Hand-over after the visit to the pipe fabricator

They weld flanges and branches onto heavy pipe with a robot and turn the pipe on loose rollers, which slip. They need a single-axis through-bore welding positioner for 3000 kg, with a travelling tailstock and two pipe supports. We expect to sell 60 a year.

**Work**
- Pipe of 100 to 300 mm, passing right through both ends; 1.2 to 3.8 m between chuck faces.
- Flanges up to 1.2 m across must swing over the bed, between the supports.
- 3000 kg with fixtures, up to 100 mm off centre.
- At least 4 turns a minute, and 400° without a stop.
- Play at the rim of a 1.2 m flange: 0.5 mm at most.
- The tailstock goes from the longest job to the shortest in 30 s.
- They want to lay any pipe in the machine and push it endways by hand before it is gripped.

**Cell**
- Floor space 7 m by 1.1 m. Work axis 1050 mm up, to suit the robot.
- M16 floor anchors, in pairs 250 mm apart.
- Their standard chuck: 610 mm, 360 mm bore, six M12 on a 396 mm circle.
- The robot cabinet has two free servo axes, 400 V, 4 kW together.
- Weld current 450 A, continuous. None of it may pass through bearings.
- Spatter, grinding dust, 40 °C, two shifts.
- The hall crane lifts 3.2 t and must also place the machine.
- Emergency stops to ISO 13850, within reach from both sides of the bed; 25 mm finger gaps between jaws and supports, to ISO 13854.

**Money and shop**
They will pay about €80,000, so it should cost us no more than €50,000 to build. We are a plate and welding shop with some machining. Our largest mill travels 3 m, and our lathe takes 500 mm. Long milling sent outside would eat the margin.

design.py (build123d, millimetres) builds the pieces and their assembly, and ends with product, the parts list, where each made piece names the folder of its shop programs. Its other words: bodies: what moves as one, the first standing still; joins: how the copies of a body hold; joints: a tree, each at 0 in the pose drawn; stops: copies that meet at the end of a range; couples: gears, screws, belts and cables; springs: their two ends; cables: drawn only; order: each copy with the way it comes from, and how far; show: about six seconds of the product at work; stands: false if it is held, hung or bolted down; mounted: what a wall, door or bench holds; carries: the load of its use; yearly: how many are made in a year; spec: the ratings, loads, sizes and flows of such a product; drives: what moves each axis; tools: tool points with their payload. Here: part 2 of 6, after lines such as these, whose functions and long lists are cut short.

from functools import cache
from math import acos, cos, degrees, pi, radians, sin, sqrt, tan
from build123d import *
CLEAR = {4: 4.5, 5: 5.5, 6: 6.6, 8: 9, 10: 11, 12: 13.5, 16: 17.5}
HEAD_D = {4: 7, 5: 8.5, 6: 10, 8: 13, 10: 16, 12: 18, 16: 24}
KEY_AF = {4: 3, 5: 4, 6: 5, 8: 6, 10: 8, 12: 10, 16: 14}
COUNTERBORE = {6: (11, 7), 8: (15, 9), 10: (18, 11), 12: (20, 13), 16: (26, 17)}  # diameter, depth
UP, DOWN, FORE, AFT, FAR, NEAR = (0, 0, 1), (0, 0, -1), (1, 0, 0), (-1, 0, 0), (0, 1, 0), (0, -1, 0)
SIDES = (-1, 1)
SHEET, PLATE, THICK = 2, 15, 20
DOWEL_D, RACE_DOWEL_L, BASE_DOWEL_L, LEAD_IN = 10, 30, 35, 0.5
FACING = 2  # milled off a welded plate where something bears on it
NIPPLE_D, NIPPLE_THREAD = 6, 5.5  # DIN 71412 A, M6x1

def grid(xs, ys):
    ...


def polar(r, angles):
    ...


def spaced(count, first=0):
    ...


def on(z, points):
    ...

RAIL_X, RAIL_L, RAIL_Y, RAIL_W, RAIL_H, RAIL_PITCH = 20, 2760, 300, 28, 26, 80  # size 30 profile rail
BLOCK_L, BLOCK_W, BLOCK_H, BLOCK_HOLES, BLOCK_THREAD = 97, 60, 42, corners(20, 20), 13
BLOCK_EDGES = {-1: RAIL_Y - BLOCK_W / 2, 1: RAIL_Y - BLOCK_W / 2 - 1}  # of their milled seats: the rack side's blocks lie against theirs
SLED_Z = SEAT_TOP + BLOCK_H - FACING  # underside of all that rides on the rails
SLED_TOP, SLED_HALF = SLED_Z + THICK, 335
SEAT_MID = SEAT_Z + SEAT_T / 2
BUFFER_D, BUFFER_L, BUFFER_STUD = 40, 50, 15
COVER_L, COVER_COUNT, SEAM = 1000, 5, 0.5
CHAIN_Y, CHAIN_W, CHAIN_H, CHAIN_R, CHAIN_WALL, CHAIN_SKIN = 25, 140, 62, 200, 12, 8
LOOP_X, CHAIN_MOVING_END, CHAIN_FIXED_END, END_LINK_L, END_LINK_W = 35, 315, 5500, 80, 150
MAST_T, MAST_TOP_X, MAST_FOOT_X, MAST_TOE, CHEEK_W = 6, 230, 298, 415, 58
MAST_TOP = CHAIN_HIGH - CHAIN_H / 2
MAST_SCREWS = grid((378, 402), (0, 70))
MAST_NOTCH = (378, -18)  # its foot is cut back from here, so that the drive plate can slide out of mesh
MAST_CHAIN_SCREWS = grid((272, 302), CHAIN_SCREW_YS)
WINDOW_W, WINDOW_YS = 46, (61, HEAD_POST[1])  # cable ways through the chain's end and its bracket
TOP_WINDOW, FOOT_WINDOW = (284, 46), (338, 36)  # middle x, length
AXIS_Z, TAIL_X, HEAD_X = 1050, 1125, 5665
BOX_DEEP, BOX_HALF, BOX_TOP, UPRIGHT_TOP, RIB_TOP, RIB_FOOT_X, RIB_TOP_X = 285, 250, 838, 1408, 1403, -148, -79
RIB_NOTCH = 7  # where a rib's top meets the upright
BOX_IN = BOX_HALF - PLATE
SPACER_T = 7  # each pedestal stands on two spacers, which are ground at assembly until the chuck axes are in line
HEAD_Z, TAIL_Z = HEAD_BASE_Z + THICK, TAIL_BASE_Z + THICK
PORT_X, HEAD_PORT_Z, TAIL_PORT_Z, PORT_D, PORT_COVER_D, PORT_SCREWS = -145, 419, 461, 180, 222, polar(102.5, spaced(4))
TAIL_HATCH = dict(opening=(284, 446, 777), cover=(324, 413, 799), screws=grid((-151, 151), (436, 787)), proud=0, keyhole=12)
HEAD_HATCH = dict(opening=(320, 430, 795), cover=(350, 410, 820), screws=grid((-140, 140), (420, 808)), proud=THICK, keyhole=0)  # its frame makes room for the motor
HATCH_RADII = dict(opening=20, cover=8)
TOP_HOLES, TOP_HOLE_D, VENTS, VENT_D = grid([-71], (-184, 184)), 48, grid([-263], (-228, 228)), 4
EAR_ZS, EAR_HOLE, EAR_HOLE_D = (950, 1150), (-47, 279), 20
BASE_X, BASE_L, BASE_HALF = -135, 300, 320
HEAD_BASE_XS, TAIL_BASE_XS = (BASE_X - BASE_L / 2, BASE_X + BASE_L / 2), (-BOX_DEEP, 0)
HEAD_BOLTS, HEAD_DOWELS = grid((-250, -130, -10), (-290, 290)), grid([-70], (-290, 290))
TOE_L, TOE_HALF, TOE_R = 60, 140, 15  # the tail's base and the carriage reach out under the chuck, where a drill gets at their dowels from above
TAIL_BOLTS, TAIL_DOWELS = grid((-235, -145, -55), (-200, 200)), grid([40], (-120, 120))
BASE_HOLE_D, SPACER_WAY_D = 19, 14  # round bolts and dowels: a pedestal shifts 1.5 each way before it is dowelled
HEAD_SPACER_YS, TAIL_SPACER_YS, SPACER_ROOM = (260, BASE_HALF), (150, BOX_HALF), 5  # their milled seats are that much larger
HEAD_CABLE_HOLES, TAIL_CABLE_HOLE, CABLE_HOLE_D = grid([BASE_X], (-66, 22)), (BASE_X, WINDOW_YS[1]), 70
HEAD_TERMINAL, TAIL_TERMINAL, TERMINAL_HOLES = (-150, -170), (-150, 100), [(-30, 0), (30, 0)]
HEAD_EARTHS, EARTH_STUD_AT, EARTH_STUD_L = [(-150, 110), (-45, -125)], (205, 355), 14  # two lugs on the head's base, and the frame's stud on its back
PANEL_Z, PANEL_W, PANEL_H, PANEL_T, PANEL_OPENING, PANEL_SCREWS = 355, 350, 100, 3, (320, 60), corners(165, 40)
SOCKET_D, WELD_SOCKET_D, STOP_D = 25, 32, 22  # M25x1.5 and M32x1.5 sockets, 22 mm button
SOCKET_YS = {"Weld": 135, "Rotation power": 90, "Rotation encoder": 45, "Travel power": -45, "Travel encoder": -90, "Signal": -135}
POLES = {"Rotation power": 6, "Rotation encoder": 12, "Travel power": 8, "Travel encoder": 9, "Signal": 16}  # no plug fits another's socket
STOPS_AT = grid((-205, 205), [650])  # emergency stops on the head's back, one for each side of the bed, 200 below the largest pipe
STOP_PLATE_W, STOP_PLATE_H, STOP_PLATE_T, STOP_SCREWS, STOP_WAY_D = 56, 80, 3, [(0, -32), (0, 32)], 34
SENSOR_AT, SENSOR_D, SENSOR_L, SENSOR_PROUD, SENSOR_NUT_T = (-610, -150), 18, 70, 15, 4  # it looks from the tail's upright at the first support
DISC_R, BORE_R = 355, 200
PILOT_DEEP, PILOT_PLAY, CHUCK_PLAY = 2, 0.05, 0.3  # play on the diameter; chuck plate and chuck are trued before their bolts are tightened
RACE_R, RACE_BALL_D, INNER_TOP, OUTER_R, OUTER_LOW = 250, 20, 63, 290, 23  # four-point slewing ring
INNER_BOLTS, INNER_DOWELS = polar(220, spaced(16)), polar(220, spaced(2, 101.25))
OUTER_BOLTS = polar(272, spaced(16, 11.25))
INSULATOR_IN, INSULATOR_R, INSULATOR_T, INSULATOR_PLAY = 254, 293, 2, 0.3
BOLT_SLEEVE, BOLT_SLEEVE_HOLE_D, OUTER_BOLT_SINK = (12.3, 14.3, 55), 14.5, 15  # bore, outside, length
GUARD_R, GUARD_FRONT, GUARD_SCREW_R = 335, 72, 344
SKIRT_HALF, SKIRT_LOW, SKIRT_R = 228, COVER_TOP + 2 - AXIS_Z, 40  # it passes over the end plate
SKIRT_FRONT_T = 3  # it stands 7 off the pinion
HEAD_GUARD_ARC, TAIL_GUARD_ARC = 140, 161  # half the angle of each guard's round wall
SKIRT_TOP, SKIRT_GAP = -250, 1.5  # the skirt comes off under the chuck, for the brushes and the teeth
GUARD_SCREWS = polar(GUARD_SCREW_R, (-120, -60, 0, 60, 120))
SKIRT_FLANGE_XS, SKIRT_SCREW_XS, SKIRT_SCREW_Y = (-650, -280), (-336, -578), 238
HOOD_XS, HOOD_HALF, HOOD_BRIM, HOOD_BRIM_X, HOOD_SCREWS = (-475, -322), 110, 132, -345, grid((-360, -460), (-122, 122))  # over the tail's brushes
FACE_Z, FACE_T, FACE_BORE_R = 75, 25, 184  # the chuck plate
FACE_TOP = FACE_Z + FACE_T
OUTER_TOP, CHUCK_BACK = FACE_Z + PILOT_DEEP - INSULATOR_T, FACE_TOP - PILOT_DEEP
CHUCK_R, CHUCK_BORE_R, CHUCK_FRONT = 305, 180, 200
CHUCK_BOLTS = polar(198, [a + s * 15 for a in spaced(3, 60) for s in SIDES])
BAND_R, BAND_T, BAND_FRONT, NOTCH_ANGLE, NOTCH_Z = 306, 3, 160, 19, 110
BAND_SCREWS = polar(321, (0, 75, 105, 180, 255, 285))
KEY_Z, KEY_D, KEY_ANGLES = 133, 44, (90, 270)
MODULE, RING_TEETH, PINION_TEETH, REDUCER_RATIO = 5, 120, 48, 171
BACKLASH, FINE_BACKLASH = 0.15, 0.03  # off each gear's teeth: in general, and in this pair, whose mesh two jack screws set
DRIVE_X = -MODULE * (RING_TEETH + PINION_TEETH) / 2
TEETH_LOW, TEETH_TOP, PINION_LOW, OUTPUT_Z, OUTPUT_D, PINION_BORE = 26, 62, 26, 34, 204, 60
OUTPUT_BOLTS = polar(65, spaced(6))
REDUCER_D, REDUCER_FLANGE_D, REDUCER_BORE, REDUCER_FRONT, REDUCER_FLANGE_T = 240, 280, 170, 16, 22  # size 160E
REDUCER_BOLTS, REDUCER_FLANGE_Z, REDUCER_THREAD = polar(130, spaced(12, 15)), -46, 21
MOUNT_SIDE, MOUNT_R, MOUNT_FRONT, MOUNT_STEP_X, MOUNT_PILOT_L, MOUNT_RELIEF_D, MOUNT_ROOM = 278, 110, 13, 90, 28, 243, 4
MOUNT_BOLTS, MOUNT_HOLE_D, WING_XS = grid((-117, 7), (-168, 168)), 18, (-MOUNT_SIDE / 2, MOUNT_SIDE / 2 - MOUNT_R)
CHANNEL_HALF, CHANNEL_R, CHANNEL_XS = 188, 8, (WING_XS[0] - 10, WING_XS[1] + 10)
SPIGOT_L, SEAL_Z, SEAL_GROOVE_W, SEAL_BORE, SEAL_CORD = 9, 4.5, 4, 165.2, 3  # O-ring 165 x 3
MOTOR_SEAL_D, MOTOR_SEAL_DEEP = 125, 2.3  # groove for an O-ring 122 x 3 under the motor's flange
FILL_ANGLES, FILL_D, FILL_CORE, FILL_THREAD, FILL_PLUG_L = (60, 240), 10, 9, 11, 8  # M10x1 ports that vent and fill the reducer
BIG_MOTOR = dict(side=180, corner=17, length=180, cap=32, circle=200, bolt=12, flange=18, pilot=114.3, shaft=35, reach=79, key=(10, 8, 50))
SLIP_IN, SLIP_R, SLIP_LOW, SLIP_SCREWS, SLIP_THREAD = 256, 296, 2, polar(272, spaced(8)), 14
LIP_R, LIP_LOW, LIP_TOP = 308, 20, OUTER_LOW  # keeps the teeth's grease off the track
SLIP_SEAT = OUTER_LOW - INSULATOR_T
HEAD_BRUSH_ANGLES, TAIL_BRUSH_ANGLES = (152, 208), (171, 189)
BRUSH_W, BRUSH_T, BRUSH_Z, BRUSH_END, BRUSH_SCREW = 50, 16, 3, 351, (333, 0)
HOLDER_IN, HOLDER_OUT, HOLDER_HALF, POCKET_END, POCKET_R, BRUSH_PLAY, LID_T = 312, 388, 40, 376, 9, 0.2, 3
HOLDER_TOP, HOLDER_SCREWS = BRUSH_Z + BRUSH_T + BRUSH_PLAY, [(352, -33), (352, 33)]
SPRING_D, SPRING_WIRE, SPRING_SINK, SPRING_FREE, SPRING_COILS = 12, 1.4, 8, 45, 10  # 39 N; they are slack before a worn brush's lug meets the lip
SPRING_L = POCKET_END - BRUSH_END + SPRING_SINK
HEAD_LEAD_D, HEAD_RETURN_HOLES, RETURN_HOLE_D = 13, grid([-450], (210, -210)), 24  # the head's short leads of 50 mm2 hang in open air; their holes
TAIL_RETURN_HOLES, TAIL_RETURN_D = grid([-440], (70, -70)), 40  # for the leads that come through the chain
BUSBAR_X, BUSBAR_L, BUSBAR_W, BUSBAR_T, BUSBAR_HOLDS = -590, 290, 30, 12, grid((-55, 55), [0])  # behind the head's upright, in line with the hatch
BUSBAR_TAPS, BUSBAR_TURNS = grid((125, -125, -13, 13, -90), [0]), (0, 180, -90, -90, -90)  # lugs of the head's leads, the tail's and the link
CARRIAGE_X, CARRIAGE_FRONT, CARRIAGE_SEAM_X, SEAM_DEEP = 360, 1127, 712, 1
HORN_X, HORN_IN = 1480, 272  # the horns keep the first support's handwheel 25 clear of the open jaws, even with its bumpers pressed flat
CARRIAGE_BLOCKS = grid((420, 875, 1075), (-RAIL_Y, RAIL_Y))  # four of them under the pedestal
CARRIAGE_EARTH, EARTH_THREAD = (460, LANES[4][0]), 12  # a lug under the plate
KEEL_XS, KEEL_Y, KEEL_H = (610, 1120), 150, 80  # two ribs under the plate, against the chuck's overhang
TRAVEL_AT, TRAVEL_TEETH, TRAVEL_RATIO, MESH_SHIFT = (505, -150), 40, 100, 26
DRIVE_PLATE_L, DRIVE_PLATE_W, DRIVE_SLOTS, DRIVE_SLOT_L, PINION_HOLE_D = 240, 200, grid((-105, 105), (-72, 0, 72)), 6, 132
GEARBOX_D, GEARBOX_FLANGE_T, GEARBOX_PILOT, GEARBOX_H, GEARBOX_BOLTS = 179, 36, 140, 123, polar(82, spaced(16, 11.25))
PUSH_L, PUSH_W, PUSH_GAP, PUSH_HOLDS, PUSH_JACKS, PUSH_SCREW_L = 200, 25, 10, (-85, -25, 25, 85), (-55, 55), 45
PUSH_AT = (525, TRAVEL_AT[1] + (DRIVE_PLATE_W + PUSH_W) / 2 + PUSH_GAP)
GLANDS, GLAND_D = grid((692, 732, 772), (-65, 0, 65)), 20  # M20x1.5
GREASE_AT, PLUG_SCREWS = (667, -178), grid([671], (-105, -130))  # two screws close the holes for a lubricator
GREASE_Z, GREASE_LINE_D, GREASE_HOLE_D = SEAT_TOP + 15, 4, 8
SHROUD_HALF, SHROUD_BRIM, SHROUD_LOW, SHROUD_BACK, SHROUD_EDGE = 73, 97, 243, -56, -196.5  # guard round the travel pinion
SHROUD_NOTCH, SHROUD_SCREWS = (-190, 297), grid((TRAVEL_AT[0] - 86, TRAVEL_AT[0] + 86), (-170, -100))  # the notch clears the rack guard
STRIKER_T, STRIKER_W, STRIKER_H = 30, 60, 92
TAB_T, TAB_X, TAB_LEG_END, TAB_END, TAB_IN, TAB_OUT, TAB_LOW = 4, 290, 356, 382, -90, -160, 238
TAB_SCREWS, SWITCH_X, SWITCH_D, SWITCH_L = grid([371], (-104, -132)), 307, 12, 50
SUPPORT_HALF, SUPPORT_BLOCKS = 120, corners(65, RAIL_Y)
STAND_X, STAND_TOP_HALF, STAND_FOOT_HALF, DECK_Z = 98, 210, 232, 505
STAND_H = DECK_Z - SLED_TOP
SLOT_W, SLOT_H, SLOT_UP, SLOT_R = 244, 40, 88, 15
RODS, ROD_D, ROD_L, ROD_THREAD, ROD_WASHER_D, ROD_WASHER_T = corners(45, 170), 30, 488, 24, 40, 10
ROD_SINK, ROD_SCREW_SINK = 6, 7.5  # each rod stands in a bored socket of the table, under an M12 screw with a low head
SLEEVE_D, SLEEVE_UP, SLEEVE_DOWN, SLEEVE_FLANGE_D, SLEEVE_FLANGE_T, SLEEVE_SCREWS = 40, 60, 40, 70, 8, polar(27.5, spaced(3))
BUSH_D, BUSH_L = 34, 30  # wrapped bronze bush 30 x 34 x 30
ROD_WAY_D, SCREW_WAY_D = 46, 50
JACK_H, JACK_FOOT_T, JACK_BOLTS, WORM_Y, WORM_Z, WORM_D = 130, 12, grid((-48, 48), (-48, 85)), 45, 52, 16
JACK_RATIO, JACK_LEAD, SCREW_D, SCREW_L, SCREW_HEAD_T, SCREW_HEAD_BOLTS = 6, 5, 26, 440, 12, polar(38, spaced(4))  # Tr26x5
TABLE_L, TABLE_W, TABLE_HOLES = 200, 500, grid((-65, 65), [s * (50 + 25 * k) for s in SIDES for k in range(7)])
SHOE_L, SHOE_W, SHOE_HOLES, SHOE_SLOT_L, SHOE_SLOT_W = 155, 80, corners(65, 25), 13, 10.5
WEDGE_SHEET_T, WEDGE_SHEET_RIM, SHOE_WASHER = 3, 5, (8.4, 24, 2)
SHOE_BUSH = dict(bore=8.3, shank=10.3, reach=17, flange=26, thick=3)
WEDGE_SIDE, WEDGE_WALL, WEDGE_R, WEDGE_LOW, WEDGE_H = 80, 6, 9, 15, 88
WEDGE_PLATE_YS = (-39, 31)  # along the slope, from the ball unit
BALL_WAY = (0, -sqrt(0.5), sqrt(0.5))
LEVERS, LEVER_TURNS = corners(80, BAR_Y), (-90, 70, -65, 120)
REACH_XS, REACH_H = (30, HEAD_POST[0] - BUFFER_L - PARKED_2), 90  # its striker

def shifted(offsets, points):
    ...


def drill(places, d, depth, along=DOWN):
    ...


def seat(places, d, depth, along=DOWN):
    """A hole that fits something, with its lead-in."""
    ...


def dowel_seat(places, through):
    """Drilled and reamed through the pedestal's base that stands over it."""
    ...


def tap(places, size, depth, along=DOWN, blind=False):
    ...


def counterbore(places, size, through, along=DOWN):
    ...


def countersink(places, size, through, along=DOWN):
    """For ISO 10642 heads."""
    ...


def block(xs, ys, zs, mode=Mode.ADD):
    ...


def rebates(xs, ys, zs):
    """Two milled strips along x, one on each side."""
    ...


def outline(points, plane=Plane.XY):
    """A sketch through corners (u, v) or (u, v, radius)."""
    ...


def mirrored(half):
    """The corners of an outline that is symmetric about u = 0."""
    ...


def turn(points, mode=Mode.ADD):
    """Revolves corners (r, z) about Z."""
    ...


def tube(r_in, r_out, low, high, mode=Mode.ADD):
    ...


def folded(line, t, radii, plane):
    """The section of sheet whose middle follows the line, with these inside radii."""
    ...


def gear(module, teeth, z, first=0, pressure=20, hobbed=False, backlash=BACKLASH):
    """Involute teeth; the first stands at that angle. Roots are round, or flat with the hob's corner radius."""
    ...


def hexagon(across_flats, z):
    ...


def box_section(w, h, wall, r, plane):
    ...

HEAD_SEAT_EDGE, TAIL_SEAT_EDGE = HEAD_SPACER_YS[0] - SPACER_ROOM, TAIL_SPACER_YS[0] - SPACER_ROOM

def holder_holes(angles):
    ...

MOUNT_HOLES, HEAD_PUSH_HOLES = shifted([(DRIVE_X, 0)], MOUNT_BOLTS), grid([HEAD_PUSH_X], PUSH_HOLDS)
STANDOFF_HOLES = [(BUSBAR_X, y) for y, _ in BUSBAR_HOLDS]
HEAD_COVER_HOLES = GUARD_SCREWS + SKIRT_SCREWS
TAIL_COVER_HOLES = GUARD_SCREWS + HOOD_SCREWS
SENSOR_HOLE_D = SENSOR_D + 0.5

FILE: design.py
def upright(foot_z, cover_holes, brush_angles, return_holes, return_d):
    with BuildPart() as plate:
        with BuildSketch() as face:
            with Locations((foot_z - AXIS_Z, 0)):
                Rectangle(UPRIGHT_TOP - foot_z, 2 * BOX_HALF, align=(Align.MIN, Align.CENTER))
            Circle(DISC_R)
            fillet([v for v in face.vertices() if abs(abs(v.Y) - BOX_HALF) < 0.01 and abs(v.X) < DISC_R], 25)
            Circle(BORE_R, mode=Mode.SUBTRACT)
        extrude(amount=-THICK)
        seat([(0, 0, 0)], 2 * RACE_R, PILOT_DEEP)  # seat and pilot of the slewing ring
        tap(on(0, INNER_BOLTS), 12, THICK)
        seat(on(-PILOT_DEEP, INNER_DOWELS), DOWEL_D, THICK)
        tap(on(0, cover_holes), 5, THICK)
        tap(on(0, holder_holes(brush_angles)), 6, THICK)
        drill(on(0, return_holes), return_d, THICK)
    return plate.part


def mount_outline(plane, room=0):
    """The body of the reducer plate, or the window that much wider."""
    half, low = MOUNT_SIDE / 2 + room, (room,) * (room > 0)
    return outline([(-half, -half, *low), (half, -half, MOUNT_R + room), (half, half, MOUNT_R + room), (-half, half, *low)], plane)


@cache
def make_head_upright():
    with BuildPart() as plate:
        add(upright(HEAD_Z, HEAD_COVER_HOLES, HEAD_BRUSH_ANGLES, HEAD_RETURN_HOLES, RETURN_HOLE_D))
        extrude(mount_outline(Plane((DRIVE_X, 0, 0)), MOUNT_ROOM), THICK, dir=DOWN, mode=Mode.SUBTRACT)
        with BuildSketch():
            with Locations((DRIVE_X + sum(CHANNEL_XS) / 2, 0)):
                RectangleRounded(CHANNEL_XS[1] - CHANNEL_XS[0], 2 * CHANNEL_HALF, CHANNEL_R)
        extrude(amount=-FACING, mode=Mode.SUBTRACT)
        tap(on(0, MOUNT_HOLES), 16, THICK)
        tap(on(0, HEAD_PUSH_HOLES + STANDOFF_HOLES), 8, THICK)
    return plate.part


@cache
def make_tail_upright():
    with BuildPart() as plate:
        add(upright(TAIL_Z, TAIL_COVER_HOLES, TAIL_BRUSH_ANGLES, TAIL_RETURN_HOLES, TAIL_RETURN_D))
        drill(on(0, [SENSOR_AT]), SENSOR_HOLE_D, THICK)
    return plate.part


def port_screws(port_z):
    return shifted([(PORT_X, port_z)], PORT_SCREWS)


def pedestal_side(foot_z, port_z):
    rib = [(-THICK, RIB_TOP - RIB_NOTCH), (-THICK - RIB_NOTCH, RIB_TOP), (RIB_TOP_X, RIB_TOP, 8), (RIB_FOOT_X, BOX_TOP, 25)]
    with BuildPart() as side:
        extrude(outline([(-BOX_DEEP, foot_z), (-THICK, foot_z), *rib, (-BOX_DEEP, BOX_TOP)]), PLATE)
        drill([(PORT_X, port_z, PLATE)], PORT_D, PLATE)
        tap(on(PLATE, port_screws(port_z)), 5, PLATE)
    return side.part


@cache
def make_head_side():
    return pedestal_side(HEAD_Z, HEAD_PORT_Z)


@cache
def make_tail_side():
    return pedestal_side(TAIL_Z, TAIL_PORT_Z)


PANEL_HOLES, STOP_HOLES = shifted([(0, PANEL_Z)], PANEL_SCREWS), shifted(STOPS_AT, STOP_SCREWS)


def hatch_outline(hatch, what):
    """A sketch of a hatch's opening or of its cover."""
    width, low, high = hatch[what]
    with BuildSketch() as sketch:
        with Locations((0, (low + high) / 2)):
            RectangleRounded(width, high - low, HATCH_RADII[what])
    return sketch.sketch


def pedestal_back(foot_z, hatch):
    with BuildPart() as back:
        block((-BOX_IN, BOX_IN), (foot_z, BOX_TOP - PLATE), (0, PLATE))
        extrude(hatch_outline(hatch, "opening"), PLATE, mode=Mode.SUBTRACT)
    return back.part


@cache
def make_head_back():
    with BuildPart() as back:
        add(pedestal_back(HEAD_Z, HEAD_HATCH))
        with BuildSketch():
            with Locations((0, PANEL_Z)):
                RectangleRounded(*PANEL_OPENING, 10)
        extrude(amount=PLATE, mode=Mode.SUBTRACT)
        drill(on(PLATE, STOPS_AT), STOP_WAY_D, PLATE)
        tap(on(PLATE, PANEL_HOLES + STOP_HOLES), 5, PLATE)
        tap(on(PLATE, [EARTH_STUD_AT]), 8, PLATE)
    return back.part


@cache
def make_tail_back():
    with BuildPart() as back:
        add(pedestal_back(TAIL_Z, TAIL_HATCH))
        tap(on(PLATE, TAIL_HATCH["screws"]), 6, PLATE)
    return back.part


@cache
def make_hatch_frame():
    with BuildPart() as frame:
        extrude(hatch_outline(HEAD_HATCH, "cover"), HEAD_HATCH["proud"])
        extrude(hatch_outline(HEAD_HATCH, "opening"), HEAD_HATCH["proud"], mode=Mode.SUBTRACT)
        tap(on(HEAD_HATCH["proud"], HEAD_HATCH["screws"]), 6, HEAD_HATCH["proud"])
    return frame.part


def box_top():
    with BuildPart() as top:
        block((-BOX_DEEP, -THICK), (-BOX_IN, BOX_IN), (0, PLATE))
        drill([(-THICK, y, PLATE) for x, y in INNER_BOLTS if x < -BORE_R], 28, PLATE)  # clear of the three lowest ring screws
        drill(on(PLATE, VENTS), VENT_D, PLATE)
    return top.part


@cache
def make_pedestal_top():
    with BuildPart() as top:
        add(box_top())
        drill(on(PLATE, TOP_HOLES), TOP_HOLE_D, PLATE)
    return top.part


@cache
def make_head_top():
    return box_top()


@cache
def make_stop_plate():
    """The yellow ground of an emergency stop, as in ISO 13850."""
    with BuildPart() as plate:
        with BuildSketch():
            RectangleRounded(STOP_PLATE_W, STOP_PLATE_H, 6)
        extrude(amount=STOP_PLATE_T)
        drill([(0, 0, STOP_PLATE_T)], STOP_D + 0.4, STOP_PLATE_T)
        drill(on(STOP_PLATE_T, STOP_SCREWS), CLEAR[5], STOP_PLATE_T)
    return plate.part


@cache
def make_lifting_ear():
    with BuildPart() as ear:
        extrude(outline([(-80, BOX_HALF), (-THICK, BOX_HALF), (-THICK, 335), (-38, 335), (-80, 290)]), PLATE)
        drill(on(PLATE, [EAR_HOLE]), EAR_HOLE_D, PLATE)
    return ear.part


HEAD_TERMINAL_SCREWS, TAIL_TERMINAL_SCREWS = shifted([HEAD_TERMINAL], TERMINAL_HOLES), shifted([TAIL_TERMINAL], TERMINAL_HOLES)


def pedestal_base(xs, half, seat_edge, bolts, cable_holes, terminal_screws):
    """Its two seats are milled on the welded pedestal, square to the slewing ring's.
    Its dowel holes lie outside the box: they are drilled and reamed from above, on into the plate below, once the chucks are in line."""
    with BuildPart() as base:
        block(xs, (-half, half), (0, THICK))
        rebates(xs, (seat_edge, half), (0, FACING))
        drill(on(THICK, bolts), BASE_HOLE_D, THICK)
        drill(on(THICK, cable_holes), CABLE_HOLE_D, THICK)
        tap(on(THICK, terminal_screws), 5, THICK)
    return base.part


@cache
def make_head_base():
    with BuildPart() as base:
        add(pedestal_base(HEAD_BASE_XS, BASE_HALF, HEAD_SEAT_EDGE, HEAD_BOLTS, HEAD_CABLE_HOLES, HEAD_TERMINAL_SCREWS))
        seat(on(THICK, HEAD_DOWELS), DOWEL_D, THICK)
        tap(on(THICK, HEAD_EARTHS), 6, THICK)
    return base.part


TOE = [(0, -TOE_HALF), (TOE_L, -TOE_HALF, TOE_R), (TOE_L, TOE_HALF, TOE_R), (0, TOE_HALF)]


@cache
def make_tail_base():
    with BuildPart() as base:
        add(pedestal_base(TAIL_BASE_XS, BOX_HALF, TAIL_SEAT_EDGE, TAIL_BOLTS, [TAIL_CABLE_HOLE], TAIL_TERMINAL_SCREWS))
        extrude(outline(TOE), THICK, dir=UP)
        seat(on(THICK, TAIL_DOWELS), DOWEL_D, THICK)
    return base.part


def spacer(xs, ys, bolts):
    with BuildPart() as strip:
        block(xs, ys, (0, SPACER_T))
        drill(on(SPACER_T, [(x, y) for x, y in bolts if y > 0]), BASE_HOLE_D, SPACER_T)
    return strip.part


@cache
def make_head_spacer():
    with BuildPart() as strip:
        add(spacer(HEAD_BASE_XS, HEAD_SPACER_YS, HEAD_BOLTS))
        drill(on(SPACER_T, HEAD_DOWELS[1:]), SPACER_WAY_D, SPACER_T)
    return strip.part


@cache
def make_tail_spacer():
    return spacer(TAIL_BASE_XS, TAIL_SPACER_YS, TAIL_BOLTS)


@cache
def make_port_cover():
    with BuildPart() as cover:
        with BuildSketch():
            Circle(PORT_COVER_D / 2)
        extrude(amount=SHEET)
        drill(on(SHEET, PORT_SCREWS), CLEAR[5], SHEET)
    return cover.part


def hatch_cover(hatch):
    """The tail's hangs on its screws by keyholes."""
    with BuildPart() as cover:
        with BuildSketch():
            add(hatch_outline(hatch, "cover"))
            if drop := hatch["keyhole"]:
                with Locations(*[(y, z - drop / 2) for y, z in hatch["screws"]]):
                    SlotCenterToCenter(drop, CLEAR[6], rotation=90, mode=Mode.SUBTRACT)
            with Locations(*[(y, z - drop) for y, z in hatch["screws"]]):
                Circle((COUNTERBORE[6][0] if drop else CLEAR[6]) / 2, mode=Mode.SUBTRACT)
        extrude(amount=SHEET)
    return cover.part


@cache
def make_hatch_cover():
    return hatch_cover(TAIL_HATCH)


@cache
def make_head_hatch_cover():
    return hatch_cover(HEAD_HATCH)


@cache
def make_socket_panel():
    with BuildPart() as panel:
        with BuildSketch():
            RectangleRounded(PANEL_W, PANEL_H, 5)
        extrude(amount=PANEL_T)
        drill(on(PANEL_T, PANEL_SCREWS), CLEAR[5], PANEL_T)
        for name, y in SOCKET_YS.items():
            drill([(y, 0, PANEL_T)], (SOCKET_D if name in POLES else WELD_SOCKET_D) + 0.4, PANEL_T)
    return panel.part


# ================================================================ spindles
@cache
def make_chuck_plate():
    with BuildPart() as plate:
        tube(FACE_BORE_R, GUARD_R, FACE_Z, FACE_TOP)
        seat([(0, 0, FACE_Z)], 2 * INSULATOR_R, PILOT_DEEP, UP)  # pilot for the insulator on the turning race
        seat([(0, 0, FACE_TOP)], 2 * CHUCK_R, PILOT_DEEP)  # pilot for the 610 chuck
        drill(on(CHUCK_BACK, OUTER_BOLTS), CLEAR[12], FACE_T)
        drill(on(CHUCK_BACK, OUTER_BOLTS), COUNTERBORE[12][0], OUTER_BOLT_SINK)
        tap(on(FACE_TOP, CHUCK_BOLTS), 12, FACE_T)
        tap(on(FACE_TOP, BAND_SCREWS), 5, FACE_T)
    return plate.part


INSULATOR_D, INSULATOR_BORE, INSULATOR_H = 2 * INSULATOR_R - INSULATOR_PLAY, 2 * OUTER_R, INSULATOR_T + PILOT_DEEP


@cache
def make_race_insulator():
    """One lies on each face of a turning race; its thin rim is pushed over the race without play."""
    with BuildPart() as ring:
        tube(INSULATOR_IN, INSULATOR_D / 2, 0, INSULATOR_H)
        seat([(0, 0, INSULATOR_H)], INSULATOR_BORE, PILOT_DEEP)
        drill(on(INSULATOR_T, OUTER_BOLTS), BOLT_SLEEVE_HOLE_D, INSULATOR_T)
        drill(on(INSULATOR_T, SLIP_SCREWS), CLEAR[6], INSULATOR_T)
    return ring.part


@cache
def make_band_flange():
    with BuildPart() as flange:
        tube(BAND_R, GUARD_R, 0, BAND_T)
        drill(on(BAND_T, BAND_SCREWS), CLEAR[5], BAND_T)
    return flange.part


BAND_Z = FACE_TOP + BAND_T


@cache
def make_chuck_band():
    """Keeps spatter off the chuck's back half; the notches are for its key."""
    with BuildPart() as band:
        tube(BAND_R, BAND_R + BAND_T, BAND_Z, BAND_FRONT)
        for a in KEY_ANGLES:
            notch = outline([(0, 0), *polar(GUARD_R, [a + s * NOTCH_ANGLE / 2 for s in SIDES])], Plane.XY.offset(NOTCH_Z))
            extrude(notch, BAND_FRONT, dir=UP, mode=Mode.SUBTRACT)
    return band.part


def guard_arc(half_angle, width, height):
    """A ring guard's round part, outward from the inside of its wall; it is open below, for the brushes."""
    with BuildSketch(Plane.XZ.rotated((0, 0, -half_angle))) as section:
        with Locations((GUARD_R - SHEET, 0)):
            Rectangle(width, height, align=Align.MIN)
    revolve(section.sketch, Axis.Z, 2 * half_angle)


def guard_flange(half_angle):
    with BuildPart() as flange:
        guard_arc(half_angle, DISC_R - GUARD_R + SHEET, SHEET)
        drill(on(SHEET, GUARD_SCREWS), CLEAR[5], SHEET)
    return flange.part


@cache
def make_tail_guard_flange():
    return guard_flange(TAIL_GUARD_ARC)


@cache
def make_tail_guard_wall():
    with BuildPart() as wall:
        guard_arc(TAIL_GUARD_ARC, SHEET, GUARD_FRONT - SHEET)
    return wall.part


HOOD_LINE = mirrored([(HOOD_BRIM, SHEET / 2), (HOOD_HALF - SHEET / 2, SHEET / 2), (HOOD_HALF - SHEET / 2, GUARD_FRONT - SHEET / 2)])
HOOD_PLANE, HOOD_RADII = Plane.YZ.offset(HOOD_XS[0]), [SHEET] * 4


@cache
def make_brush_hood():
    with BuildPart() as hood:
        extrude(folded(HOOD_LINE, SHEET, HOOD_RADII, HOOD_PLANE), HOOD_XS[1] - HOOD_XS[0], dir=FORE)
        block((HOOD_BRIM_X, HOOD_XS[1]), (-HOOD_BRIM, HOOD_BRIM), (0, 4 * SHEET), Mode.SUBTRACT)  # clear of the guard's flange
        drill([(0, 0, GUARD_FRONT)], 2 * (GUARD_R + SKIRT_GAP), SHEET)
        drill(on(SHEET, HOOD_SCREWS), CLEAR[5], SHEET)
    return hood.part


@cache
def make_gear_guard_flange():
    return guard_flange(HEAD_GUARD_ARC)


@cache
def make_skirt_flange():
    half = SKIRT_SCREW_Y - SKIRT_HALF + SHEET
    with BuildPart() as flange:
        block(SKIRT_FLANGE_XS, (-half, half), (0, SHEET))
        drill(on(SHEET, grid(SKIRT_SCREW_XS, [0])), CLEAR[5], SHEET)
    return flange.part


@cache
def make_skirt_front():
    with BuildPart() as front:
        extrude(outline([(SKIRT_TOP, -SKIRT_HALF), (SKIRT_TOP, SKIRT_HALF), (SKIRT_LOW, SKIRT_HALF, SKIRT_R), (SKIRT_LOW, -SKIRT_HALF, SKIRT_R)]), SKIRT_FRONT_T, dir=UP)
        drill([(0, 0, SKIRT_FRONT_T)], 2 * (GUARD_R + SKIRT_GAP), SKIRT_FRONT_T)
    return front.part


SKIRT_H = GUARD_FRONT - SHEET - SKIRT_FRONT_T
SKIRT_LINE = [(x, s * (SKIRT_HALF - SHEET / 2)) for s, x in ((1, SKIRT_TOP), (1, SKIRT_LOW + SHEET / 2), (-1, SKIRT_LOW + SHEET / 2), (-1, SKIRT_TOP))]
SKIRT_RADII = [SKIRT_R - SHEET] * 2


@cache
def make_gear_guard_wall():
    with BuildPart() as wall:
        guard_arc(HEAD_GUARD_ARC, SHEET, GUARD_FRONT - SHEET)
    return wall.part


@cache
def make_gear_guard_skirt():
    with BuildPart() as skirt:
        extrude(folded(SKIRT_LINE, SHEET, SKIRT_RADII, Plane.XY), SKIRT_H, dir=UP)
    return skirt.part


@cache
def make_drive_pinion():
    with BuildPart() as pinion:
        extrude(gear(MODULE, PINION_TEETH, PINION_LOW, hobbed=True, backlash=FINE_BACKLASH), TEETH_TOP - PINION_LOW)
        r = OUTPUT_D / 2
        turn([(0, PINION_LOW), (r + 1, PINION_LOW), (r, PINION_LOW + 1), (r, OUTPUT_Z, 0.5), (0, OUTPUT_Z)], Mode.SUBTRACT)  # pilot for the reducer's output
        drill([(0, 0, TEETH_TOP)], PINION_BORE, TEETH_TOP - OUTPUT_Z)
        counterbore(on(TEETH_TOP, OUTPUT_BOLTS), 16, TEETH_TOP - OUTPUT_Z)
        d, depth = COUNTERBORE[16]
        floors = pinion.edges().filter_by_position(Axis.Z, TEETH_TOP - depth - 0.1, TEETH_TOP - depth + 0.1).filter_by(GeomType.CIRCLE)
        fillet([edge for edge in floors if abs(edge.radius - d / 2) < 0.01], 0.5)  # against cracks in the quench
    return pinion.part


WING_HALF = CHANNEL_HALF - PILOT_PLAY


@cache
def make_reducer_plate():
    """Its jack screws slide it toward the ring until the mesh is just free at its tightest place; then its bolts clamp it."""
    with BuildPart() as plate:
        extrude(mount_outline(Plane.XY.offset(REDUCER_FLANGE_Z)), MOUNT_FRONT - REDUCER_FLANGE_Z, dir=UP)
        block(WING_XS, (-WING_HALF, WING_HALF), (-FACING, MOUNT_FRONT))
        block((MOUNT_STEP_X, MOUNT_SIDE), (-WING_HALF, WING_HALF), (0, MOUNT_FRONT), Mode.SUBTRACT)  # it passes behind the slip ring
        r, relief, pilot_end = REDUCER_D / 2, MOUNT_RELIEF_D / 2, REDUCER_FLANGE_Z + MOUNT_PILOT_L
        turn([(0, REDUCER_FLANGE_Z), (r + 1, REDUCER_FLANGE_Z), (r, REDUCER_FLANGE_Z + 1), (r, pilot_end), (relief, pilot_end), (relief, MOUNT_FRONT), (0, MOUNT_FRONT)], Mode.SUBTRACT)
        tap(on(REDUCER_FLANGE_Z, REDUCER_BOLTS), 12, REDUCER_THREAD, UP, blind=True)
        drill(on(MOUNT_FRONT, MOUNT_BOLTS), MOUNT_HOLE_D, MOUNT_FRONT + FACING)
    return plate.part


def motor_bolts(motor):
    return polar(motor["circle"] / 2, spaced(4, 45))

FILL_PORTS = [((x * REDUCER_FLANGE_D / 2, y * REDUCER_FLANGE_D / 2, -THICK / 2), (-x, -y, 0)) for x, y in polar(1, FILL_ANGLES)]  # mouth, way in


@cache
def make_motor_adapter():
    """z = 0 lies on the reducer; the bore takes the 114.3 pilot of a 180 servo flange."""
    bore, rim, spigot, groove = BIG_MOTOR["pilot"] / 2, REDUCER_FLANGE_D / 2, (REDUCER_BORE - PILOT_PLAY) / 2, SEAL_GROOVE_W / 2
    with BuildPart() as adapter:
        turn([(bore + 1, -THICK), (rim - 1, -THICK), (rim, 1 - THICK), (rim, 0), (spigot, 0), (spigot, SPIGOT_L - 1), (spigot - 1, SPIGOT_L), (bore, SPIGOT_L), (bore, 1 - THICK)])
        tube(SEAL_BORE / 2, spigot, SEAL_Z - groove, SEAL_Z + groove, Mode.SUBTRACT)
        tube(MOTOR_SEAL_D / 2 - groove, MOTOR_SEAL_D / 2 + groove, -THICK, MOTOR_SEAL_DEEP - THICK, Mode.SUBTRACT)
        drill(on(0, REDUCER_BOLTS), CLEAR[12], THICK)
        tap(on(0, motor_bolts(BIG_MOTOR)), 12, THICK)
        for mouth, inward in FILL_PORTS:
            drill([mouth], FILL_D, FILL_THREAD, inward)
            drill([mouth], FILL_CORE, rim, inward)
    return adapter.part


SLIP_BORE = 2 * INSULATOR_R


@cache
def make_slip_ring():
    """Sits on the insulator behind the turning race, and is the nut of the chuck plate's bolts, which bring it 31 A each."""
    bore = SLIP_BORE / 2
    with BuildPart() as ring:
        turn([(SLIP_IN, SLIP_LOW), (SLIP_R, SLIP_LOW), (SLIP_R, LIP_LOW), (LIP_R, LIP_LOW), (LIP_R, LIP_TOP), (bore + LEAD_IN, LIP_TOP), (bore, LIP_TOP - LEAD_IN), (bore, SLIP_SEAT), (SLIP_IN, SLIP_SEAT)])
        countersink(on(SLIP_LOW, SLIP_SCREWS), 6, SLIP_SEAT - SLIP_LOW, UP)
        tap(on(SLIP_SEAT, OUTER_BOLTS), 12, SLIP_SEAT - SLIP_LOW)
    return ring.part


@cache
def make_busbar():
    with BuildPart() as bar:
        block((-BUSBAR_L / 2, BUSBAR_L / 2), (-BUSBAR_W / 2, BUSBAR_W / 2), (0, BUSBAR_T))
        drill(on(BUSBAR_T, BUSBAR_HOLDS), CLEAR[8], BUSBAR_T)
        tap(on(BUSBAR_T, BUSBAR_TAPS), 8, BUSBAR_T)
    return bar.part


SPRING_AT = (BRUSH_END, 0, BRUSH_Z + BRUSH_T / 2)


@cache
def make_earth_brush():
    with BuildPart() as brush:
        with BuildSketch(Plane.XY.offset(BRUSH_Z)):
            Rectangle(BRUSH_END, BRUSH_W, align=(Align.MIN, Align.CENTER))
            Circle(SLIP_R, mode=Mode.SUBTRACT)
        extrude(amount=BRUSH_T)
        tap(on(BRUSH_Z + BRUSH_T, [BRUSH_SCREW]), 8, BRUSH_T)
        drill([SPRING_AT], SPRING_D + 0.5, SPRING_SINK, AFT)
    return brush.part


@cache
def make_brush_holder():
    half = BRUSH_W / 2 + BRUSH_PLAY
    with BuildPart() as holder:
        block((HOLDER_IN, HOLDER_OUT), (-HOLDER_HALF, HOLDER_HALF), (0, HOLDER_TOP))
        extrude(outline([(HOLDER_IN, -half), (POCKET_END, -half, POCKET_R), (POCKET_END, half, POCKET_R), (HOLDER_IN, half)], Plane.XY.offset(BRUSH_Z)), HOLDER_TOP, dir=UP, mode=Mode.SUBTRACT)
        drill(on(HOLDER_TOP, HOLDER_SCREWS), CLEAR[6], HOLDER_TOP)
    return holder.part


@cache
def make_brush_lid():
    with BuildPart() as lid:
        with BuildSketch():
            with Locations((HOLDER_IN, 0)):
                Rectangle(HOLDER_OUT - HOLDER_IN, 2 * HOLDER_HALF, align=(Align.MIN, Align.CENTER))
                SlotOverall(84, 22, mode=Mode.SUBTRACT)  # lets the lead's screw follow the wear
        extrude(amount=LID_T)
        drill(on(LID_T, HOLDER_SCREWS), CLEAR[6], LID_T)
    return lid.part


@cache
def make_brush_spring():
    with BuildPart() as spring:
        tube(SPRING_D / 2 - SPRING_WIRE, SPRING_D / 2, 0, SPRING_L)
    return spring.part


# ================================================================ carriage
def at_tail(points):
    return shifted([(TAIL_X, 0)], points)


CARRIAGE_BLOCK_SCREWS = shifted(CARRIAGE_BLOCKS, BLOCK_HOLES)
DRIVE_PLATE_SCREWS = shifted([TRAVEL_AT], DRIVE_SLOTS)
PUSH_SCREWS = shifted([PUSH_AT], grid(PUSH_HOLDS, [0]))
TAIL_SEAT_X, TAIL_SEAT_OUT, TAIL_SEAT_R = TAIL_X - BOX_DEEP - 2 * SPACER_ROOM, BOX_HALF + SPACER_ROOM, 8


def block_seats(xs):
    """Milled after welding, in the underside of a plate that rides on the rails."""
    for side, edge in BLOCK_EDGES.items():
        block(xs, (side * edge, side * SLED_HALF), (0, FACING), Mode.SUBTRACT)


@cache
def make_carriage_plate():
    half = [(CARRIAGE_X, SLED_HALF), (HORN_X, SLED_HALF), (HORN_X, HORN_IN), (CARRIAGE_FRONT, HORN_IN, 12)]
    with BuildPart() as plate:
        with BuildSketch():
            add(outline([*((x, -y, *r) for x, y, *r in half), *half[::-1]]))
            add(outline(TOE, Plane((TAIL_X, 0, 0))))
            with Locations((TRAVEL_AT[0], TRAVEL_AT[1] + MESH_SHIFT / 2)):
                SlotCenterToCenter(MESH_SHIFT, PINION_HOLE_D, rotation=90, mode=Mode.SUBTRACT)
        extrude(amount=THICK)
        block_seats((CARRIAGE_X, HORN_X))
        for side in SIDES:
            near, far = side * TAIL_SEAT_EDGE, side * TAIL_SEAT_OUT
            pocket = [(CARRIAGE_FRONT, near), (TAIL_SEAT_X, near, TAIL_SEAT_R), (TAIL_SEAT_X, far, TAIL_SEAT_R), (CARRIAGE_FRONT, far)]
            extrude(outline(pocket, Plane.XY.offset(THICK)), FACING, dir=DOWN, mode=Mode.SUBTRACT)
        vee = [(CARRIAGE_SEAM_X - SEAM_DEEP, THICK), (CARRIAGE_SEAM_X, THICK - SEAM_DEEP), (CARRIAGE_SEAM_X + SEAM_DEEP, THICK)]
        extrude(outline(vee, Plane.XZ), SLED_HALF, both=True, mode=Mode.SUBTRACT)
        drill(on(THICK, CARRIAGE_BLOCK_SCREWS), CLEAR[8], THICK)
        tap(on(THICK, at_tail(TAIL_BOLTS)), 16, THICK)
        dowel_seat(on(THICK, at_tail(TAIL_DOWELS)), THICK)
        drill(on(THICK, at_tail([TAIL_CABLE_HOLE])), CABLE_HOLE_D, THICK)
        tap(on(THICK, DRIVE_PLATE_SCREWS + [GREASE_AT]), 10, THICK)
        tap(on(THICK, PUSH_SCREWS + MAST_SCREWS), 8, THICK)
        tap(on(THICK, TAB_SCREWS + SHROUD_SCREWS + PLUG_SCREWS), 6, THICK)
        tap(on(THICK, GLANDS), GLAND_D, THICK)
        tap(on(0, [CARRIAGE_EARTH]), 6, EARTH_THREAD, UP, blind=True)
    return plate.part


@cache
def make_carriage_rib():
    with BuildPart() as rib:
        block(KEEL_XS, (-THICK / 2, THICK / 2), (-KEEL_H, 0))
    return rib.part


@cache
def make_drive_plate():
    with BuildPart() as plate:
        with BuildSketch():
            RectangleRounded(DRIVE_PLATE_L, DRIVE_PLATE_W, 3)
            Circle(GEARBOX_PILOT / 2, mode=Mode.SUBTRACT)
            with Locations(*DRIVE_SLOTS):
                SlotCenterToCenter(DRIVE_SLOT_L, CLEAR[10], rotation=90, mode=Mode.SUBTRACT)
        extrude(amount=THICK)
        chamfer(plate.edges().filter_by(GeomType.CIRCLE).group_by(Axis.Z)[-1].sort_by(SortBy.RADIUS)[-1], 1)
        tap(on(THICK, GEARBOX_BOLTS), 6, THICK)
    return plate.part


PUSH_JACK_HOLES = [(x, PUSH_W / 2, THICK / 2) for x in PUSH_JACKS]


@cache
def make_adjusting_bar():
    """Its two screws push a drive's pinion into mesh."""
    with BuildPart() as bar:
        block((-PUSH_L / 2, PUSH_L / 2), (-PUSH_W / 2, PUSH_W / 2), (0, THICK))
        drill(on(THICK, grid(PUSH_HOLDS, [0])), CLEAR[8], THICK)
        tap(PUSH_JACK_HOLES, 8, PUSH_W, NEAR)
    return bar.part


@cache
def make_striker():
    with BuildPart() as striker:
        block((-STRIKER_T / 2, STRIKER_T / 2), (-STRIKER_W / 2, STRIKER_W / 2), (-STRIKER_H, 0))
    return striker.part


SHROUD_SIDE = [(SHROUD_BRIM, SLED_Z - SHEET / 2), (SHROUD_HALF - SHEET / 2, SLED_Z - SHEET / 2), (SHROUD_HALF - SHEET / 2, SHROUD_LOW + SHEET / 2)]
SHROUD_LINE = [(TRAVEL_AT[0] + x, z) for x, z in mirrored(SHROUD_SIDE)]
SHROUD_PLANE, SHROUD_RADII = Plane.XZ.offset(-SHROUD_BACK), [SHEET] * 4
GREASE_HOLE = (TRAVEL_AT[0] + SHROUD_HALF, GREASE_AT[1], GREASE_Z)


@cache
def make_pinion_guard():
    """Hangs under the carriage, open only toward the rack."""
    x, (notch_y, notch_z) = TRAVEL_AT[0], SHROUD_NOTCH
    with BuildPart() as guard:
        extrude(folded(SHROUD_LINE, SHEET, SHROUD_RADII, SHROUD_PLANE), SHROUD_BACK - SHROUD_EDGE, dir=NEAR)
        block((x - SHROUD_BRIM, x + SHROUD_BRIM), (SHROUD_EDGE, notch_y), (notch_z, SLED_Z), Mode.SUBTRACT)
        drill(on(SLED_Z, SHROUD_SCREWS), CLEAR[6], SHEET)
        drill([GREASE_HOLE], GREASE_HOLE_D, SHEET, AFT)
    return guard.part


@cache
def make_pinion_guard_end():
    with BuildPart() as end:
        extrude(outline(mirrored([(SHROUD_HALF, SHROUD_LOW, 2 * SHEET), (SHROUD_HALF, SLED_Z - SEAM)])), SHEET, dir=UP)
    return end.part


MAST_LINE = [(CHAIN_MOVING_END + 5, MAST_TOP - MAST_T / 2), (MAST_TOP_X, MAST_TOP - MAST_T / 2), (MAST_FOOT_X, SLED_TOP + MAST_T / 2), (MAST_TOE, SLED_TOP + MAST_T / 2)]
MAST_PLANE = Plane.XZ.offset(-CHAIN_Y)


def cable_windows(window, z, depth):
    with BuildSketch(Plane.XY.offset(z)) as sketch:
        with Locations(*grid([window[0]], WINDOW_YS)):
            RectangleRounded(window[1], WINDOW_W, 5)
    extrude(sketch.sketch, -depth, mode=Mode.SUBTRACT)


@cache
def make_chain_bracket():
    (x, y), edge = MAST_NOTCH, CHAIN_Y - END_LINK_W / 2
    with BuildPart() as bracket:
        extrude(folded(MAST_LINE, MAST_T, (MAST_T, MAST_T), MAST_PLANE), END_LINK_W / 2, both=True)
        extrude(outline([(x, edge), (MAST_TOE, edge), (MAST_TOE, y), (x, y, 3)], Plane.XY.offset(SLED_TOP)), MAST_T, dir=UP, mode=Mode.SUBTRACT)
        cable_windows(TOP_WINDOW, MAST_TOP, MAST_T)
        cable_windows(FOOT_WINDOW, SLED_TOP + MAST_T, MAST_T)
        tap(on(MAST_TOP, MAST_CHAIN_SCREWS), 6, MAST_T)
        drill(on(SLED_TOP + MAST_T, MAST_SCREWS), CLEAR[8], MAST_T)
    return bracket.part


@cache
def make_bracket_cheek():
    (x1, z1), (x0, z0) = MAST_LINE[1:3]
    lean = (x1 - x0) / (z1 - z0)
    web = lambda z: x0 + lean * (z - z0) + MAST_T / 2 * sqrt(1 + lean ** 2)  # the inside of the slanted web
    low, high = SLED_TOP + MAST_T, MAST_TOP - MAST_T
    with BuildPart() as cheek:
        extrude(outline([(web(low), low, MAST_T + 2), (web(low) + CHEEK_W, low), (web(high) + CHEEK_W, high), (web(high), high, MAST_T + 2)]), MAST_T)
    return cheek.part


TAB_LINE = [(TAB_IN, SLED_TOP + TAB_T / 2), (TAB_OUT + TAB_T / 2, SLED_TOP + TAB_T / 2), (TAB_OUT + TAB_T / 2, TAB_LOW)]


@cache
def make_switch_bracket():
    top = SLED_TOP + TAB_T
    with BuildPart() as bracket:
        extrude(folded(TAB_LINE, TAB_T, [TAB_T], Plane.YZ.offset(TAB_X)), TAB_LEG_END - TAB_X, dir=FORE)
        block((TAB_LEG_END, TAB_END), (TAB_OUT + 16, TAB_IN), (SLED_TOP, top))
        block((TAB_X + 14, TAB_LEG_END - 10), (TAB_IN - 36, TAB_IN - 12), (SLED_TOP, top), Mode.SUBTRACT)
        drill(on(top, TAB_SCREWS), CLEAR[6], TAB_T)
        drill([(SWITCH_X, TAB_OUT, SEAT_MID)], SWITCH_D + 0.5, TAB_T, FAR)
    return bracket.part


# ================================================================ supports
SUPPORT_BLOCK_SCREWS = shifted(SUPPORT_BLOCKS, BLOCK_HOLES)
BUMPER_HOLES = {s: [(s * SUPPORT_HALF, y, (FACING + THICK) / 2) for y in (-RAIL_Y, RAIL_Y)] for s in SIDES}
DECK_SLEEVE_SCREWS = shifted(RODS, SLEEVE_SCREWS)


@cache
def make_support_base():
    with BuildPart() as base:
        block((-SUPPORT_HALF, SUPPORT_HALF), (-SLED_HALF, SLED_HALF), (0, THICK))
        block_seats((-SUPPORT_HALF, SUPPORT_HALF))
        drill(on(THICK, RODS), ROD_WAY_D, THICK)
        drill([(0, 0, THICK)], SCREW_WAY_D, THICK)
        drill(on(THICK, SUPPORT_BLOCK_SCREWS), CLEAR[8], THICK)
        tap(on(THICK, LEVERS), 12, THICK)
        for s, holes in BUMPER_HOLES.items():
            tap(holes, 10, BUFFER_STUD + 3, (-s, 0, 0), blind=True)
    return base.part


@cache
def make_support_striker():
    """Reaches ahead of the second support to the head's buffer."""
    with BuildPart() as striker:
        block(REACH_XS, (-STRIKER_T / 2, STRIKER_T / 2), (-REACH_H, 0))
    return striker.part


@cache
def make_support_face():
    with BuildPart() as face:
        with BuildSketch():
            add(outline(mirrored([(STAND_FOOT_HALF, 0), (STAND_TOP_HALF + 4, STAND_H)])))
            with Locations((0, SLOT_UP)):
                RectangleRounded(SLOT_W, SLOT_H, SLOT_R, mode=Mode.SUBTRACT)
        extrude(amount=PLATE)
    return face.part


@cache
def make_support_side():
    with BuildPart() as side:
        block((PLATE - STAND_X, STAND_X - PLATE), (0, STAND_H), (0, PLATE))
    return side.part


@cache
def make_support_deck():
    with BuildPart() as deck:
        block((-STAND_X, STAND_X), (-STAND_TOP_HALF, STAND_TOP_HALF), (0, THICK))
        seat(on(THICK, RODS), SLEEVE_D, THICK)
        drill([(0, 0, THICK)], SCREW_WAY_D, THICK)
        tap(on(THICK, DECK_SLEEVE_SCREWS), 5, 11, blind=True)
        tap(on(THICK, JACK_BOLTS), 10, THICK)
    return deck.part


@cache
def make_guide_sleeve():
    r, flange, bore = (SLEEVE_D - PILOT_PLAY) / 2, SLEEVE_FLANGE_D / 2, BUSH_D / 2
    with BuildPart() as sleeve:
        turn([(bore + 0.5, -SLEEVE_DOWN), (r - 0.5, -SLEEVE_DOWN), (r, 0.5 - SLEEVE_DOWN), (r, 0), (flange, 0), (flange, SLEEVE_FLANGE_T), (r, SLEEVE_FLANGE_T),
              (r, SLEEVE_UP - 0.5), (r - 0.5, SLEEVE_UP), (bore + 0.5, SLEEVE_UP), (bore, SLEEVE_UP - 0.5), (bore, 0.5 - SLEEVE_DOWN)])
        countersink(on(SLEEVE_FLANGE_T, SLEEVE_SCREWS), 5, SLEEVE_FLANGE_T)
    return sleeve.part


@cache
def make_guide_rod():
    with BuildPart() as rod:
        with BuildSketch():
            Circle(ROD_D / 2)
        extrude(amount=-ROD_L)
        chamfer(rod.edges().filter_by(GeomType.CIRCLE), 1)
        tap([(0, 0, 0)], 12, ROD_THREAD, blind=True)
        tap([(0, 0, -ROD_L)], 8, ROD_THREAD, UP, blind=True)
    return rod.part


@cache
def make_stop_washer():
    with BuildPart() as washer:
        tube(CLEAR[8] / 2, ROD_WASHER_D / 2, 0, ROD_WASHER_T)
    return washer.part


@cache
def make_support_table():
    with BuildPart() as table:
        with BuildSketch():
            RectangleRounded(TABLE_L, TABLE_W, 6)
        extrude(amount=THICK)
        tap(on(THICK, TABLE_HOLES), 8, THICK)
        drill(on(THICK, RODS), CLEAR[12], THICK)
        drill(on(THICK, RODS), COUNTERBORE[12][0], ROD_SCREW_SINK)
        seat(on(0, RODS), ROD_D, ROD_SINK, UP)
        counterbore(on(THICK, SCREW_HEAD_BOLTS), 6, THICK)
    return table.part


def slotted_shoe(rim, t):
    with BuildPart() as shoe:
        with BuildSketch():
            Rectangle(SHOE_L + 2 * rim, SHOE_W + 2 * rim)
            with Locations(*SHOE_HOLES):
                SlotCenterToCenter(SHOE_SLOT_L, SHOE_SLOT_W, rotation=90, mode=Mode.SUBTRACT)
        extrude(amount=t)
    return shoe.part


@cache
def make_wedge_shoe():
    return slotted_shoe(0, PLATE)


@cache
def make_wedge_insulator():
    """Lies between a wedge's shoe and the table, and stands out all round."""
    return slotted_shoe(WEDGE_SHEET_RIM, WEDGE_SHEET_T)


@cache
def make_shoe_bush():
    """z = 0 is the underside of its flange, on the shoe."""
    bore, shank, flange = (SHOE_BUSH[d] / 2 for d in ("bore", "shank", "flange"))
    low, top = -SHOE_BUSH["reach"], SHOE_BUSH["thick"]
    with BuildPart() as bush:
        turn([(bore, low), (shank, low), (shank, 0), (flange, 0), (flange, top), (bore, top)])
    return bush.part


@cache
def make_ball_wedge():
    """A mitred length of box section."""
    half = WEDGE_SIDE / 2
    with BuildPart() as wedge:
        extrude(box_section(WEDGE_SIDE, WEDGE_SIDE, WEDGE_WALL, WEDGE_R, Plane.XY), WEDGE_H)
        split(bisect_by=Plane((0, -half, WEDGE_LOW), z_dir=BALL_WAY), keep=Keep.BOTTOM)
    return wedge.part


@cache
def make_wedge_plate():
    """Lies in the wedge's mouth, with a gap at each end; z = 0 is the ball unit's seat."""
    half = WEDGE_SIDE / 2 - WEDGE_WALL
    with BuildPart() as plate:
        block((-half, half), WEDGE_PLATE_YS, (-PLATE, 0))
        tap([(0, 0, 0)], 16, PLATE)
    return plate.part


# ================================================================ bought parts
@cache
def make_screw(standard, d, length):
    """ISO4762 cap, DIN7984 low cap, ISO7380 button or ISO10642 countersunk."""
    r = d / 2
    if standard == "ISO4762":
        head, top, key = [(r, 0), (HEAD_D[d] / 2, 0), (HEAD_D[d] / 2, 0.9 * d), (HEAD_D[d] / 2 - 0.1 * d, d)], d, KEY_AF[d]
    elif standard == "DIN7984":
        top, key = {12: (7, 8)}[d]
        head = [(r, 0), (HEAD_D[d] / 2, 0), (HEAD_D[d] / 2, top - 0.05 * d), (HEAD_D[d] / 2 - 0.05 * d, top)]
    elif standard == "ISO7380":
        rim, top, key = {5: 4.75, 6: 5.25, 8: 7}[d], 0.55 * d, {5: 3, 6: 4, 8: 5}[d]
        head = [(r, 0), (rim, 0), (rim, 0.15 * top), (0.9 * rim, 0.4 * top), (0.5 * rim, top)]
    else:
        head, top, key = [(r, -0.62 * d), (1.12 * d, 0)], 0, {5: 3, 6: 4}[d]
    with BuildPart() as screw:
        turn([(0, -length), (r - 0.6, -length), (r, 0.6 - length), *head, (0, top)])
        extrude(hexagon(key, top), -0.45 * d, mode=Mode.SUBTRACT)
    return screw.part


@cache
def make_nut(d, across_flats, height):
    with BuildPart() as nut:
        extrude(hexagon(across_flats, 0), height)
        flat, corner = across_flats / 2, across_flats / sqrt(3) + 0.1
        turn([(d / 2, 0), (flat - 0.1, 0), (corner, 0.18 * height), (corner, 0.82 * height), (flat - 0.1, height), (d / 2, height)], Mode.INTERSECT)
    return nut.part


@cache
def make_ring(bore, outside, height):
    """Washers and plain bushes."""
    with BuildPart() as ring:
        tube(bore / 2, outside / 2, 0, height)
    return ring.part


@cache
def make_dowel(length):
    r = DOWEL_D / 2
    with BuildPart() as dowel:
        turn([(0, 0), (r - 1, 0), (r, 1), (r, length - 1), (r - 1, length), (0, length)])
    return dowel.part


@cache
def make_key(shaft_d, key):
    w, h, length = key
    with BuildPart() as bar:
        block((shaft_d / 2 - 0.6 * h, shaft_d / 2 + 0.4 * h), (-w / 2, w / 2), (-length / 2, length / 2))
    return bar.part


@cache
def make_o_ring(bore):
    with BuildPart() as ring:
        Torus((bore + SEAL_CORD) / 2, SEAL_CORD / 2)
    return ring.part


@cache
def make_fill_plug():
    with BuildPart() as plug:
        tube(0, FILL_D / 2, 0, FILL_PLUG_L)
        extrude(hexagon(5, 0), 4, mode=Mode.SUBTRACT)
    return plug.part


@cache
def make_grease_nipple():
    with BuildPart() as nipple:
        extrude(hexagon(7, 0), 3)
        turn([(0, -NIPPLE_THREAD), (NIPPLE_D / 2, -NIPPLE_THREAD), (NIPPLE_D / 2, 3), (2.2, 5), (3.25, 7), (3.25, 8), (2, 10), (0, 10)])
    return nipple.part
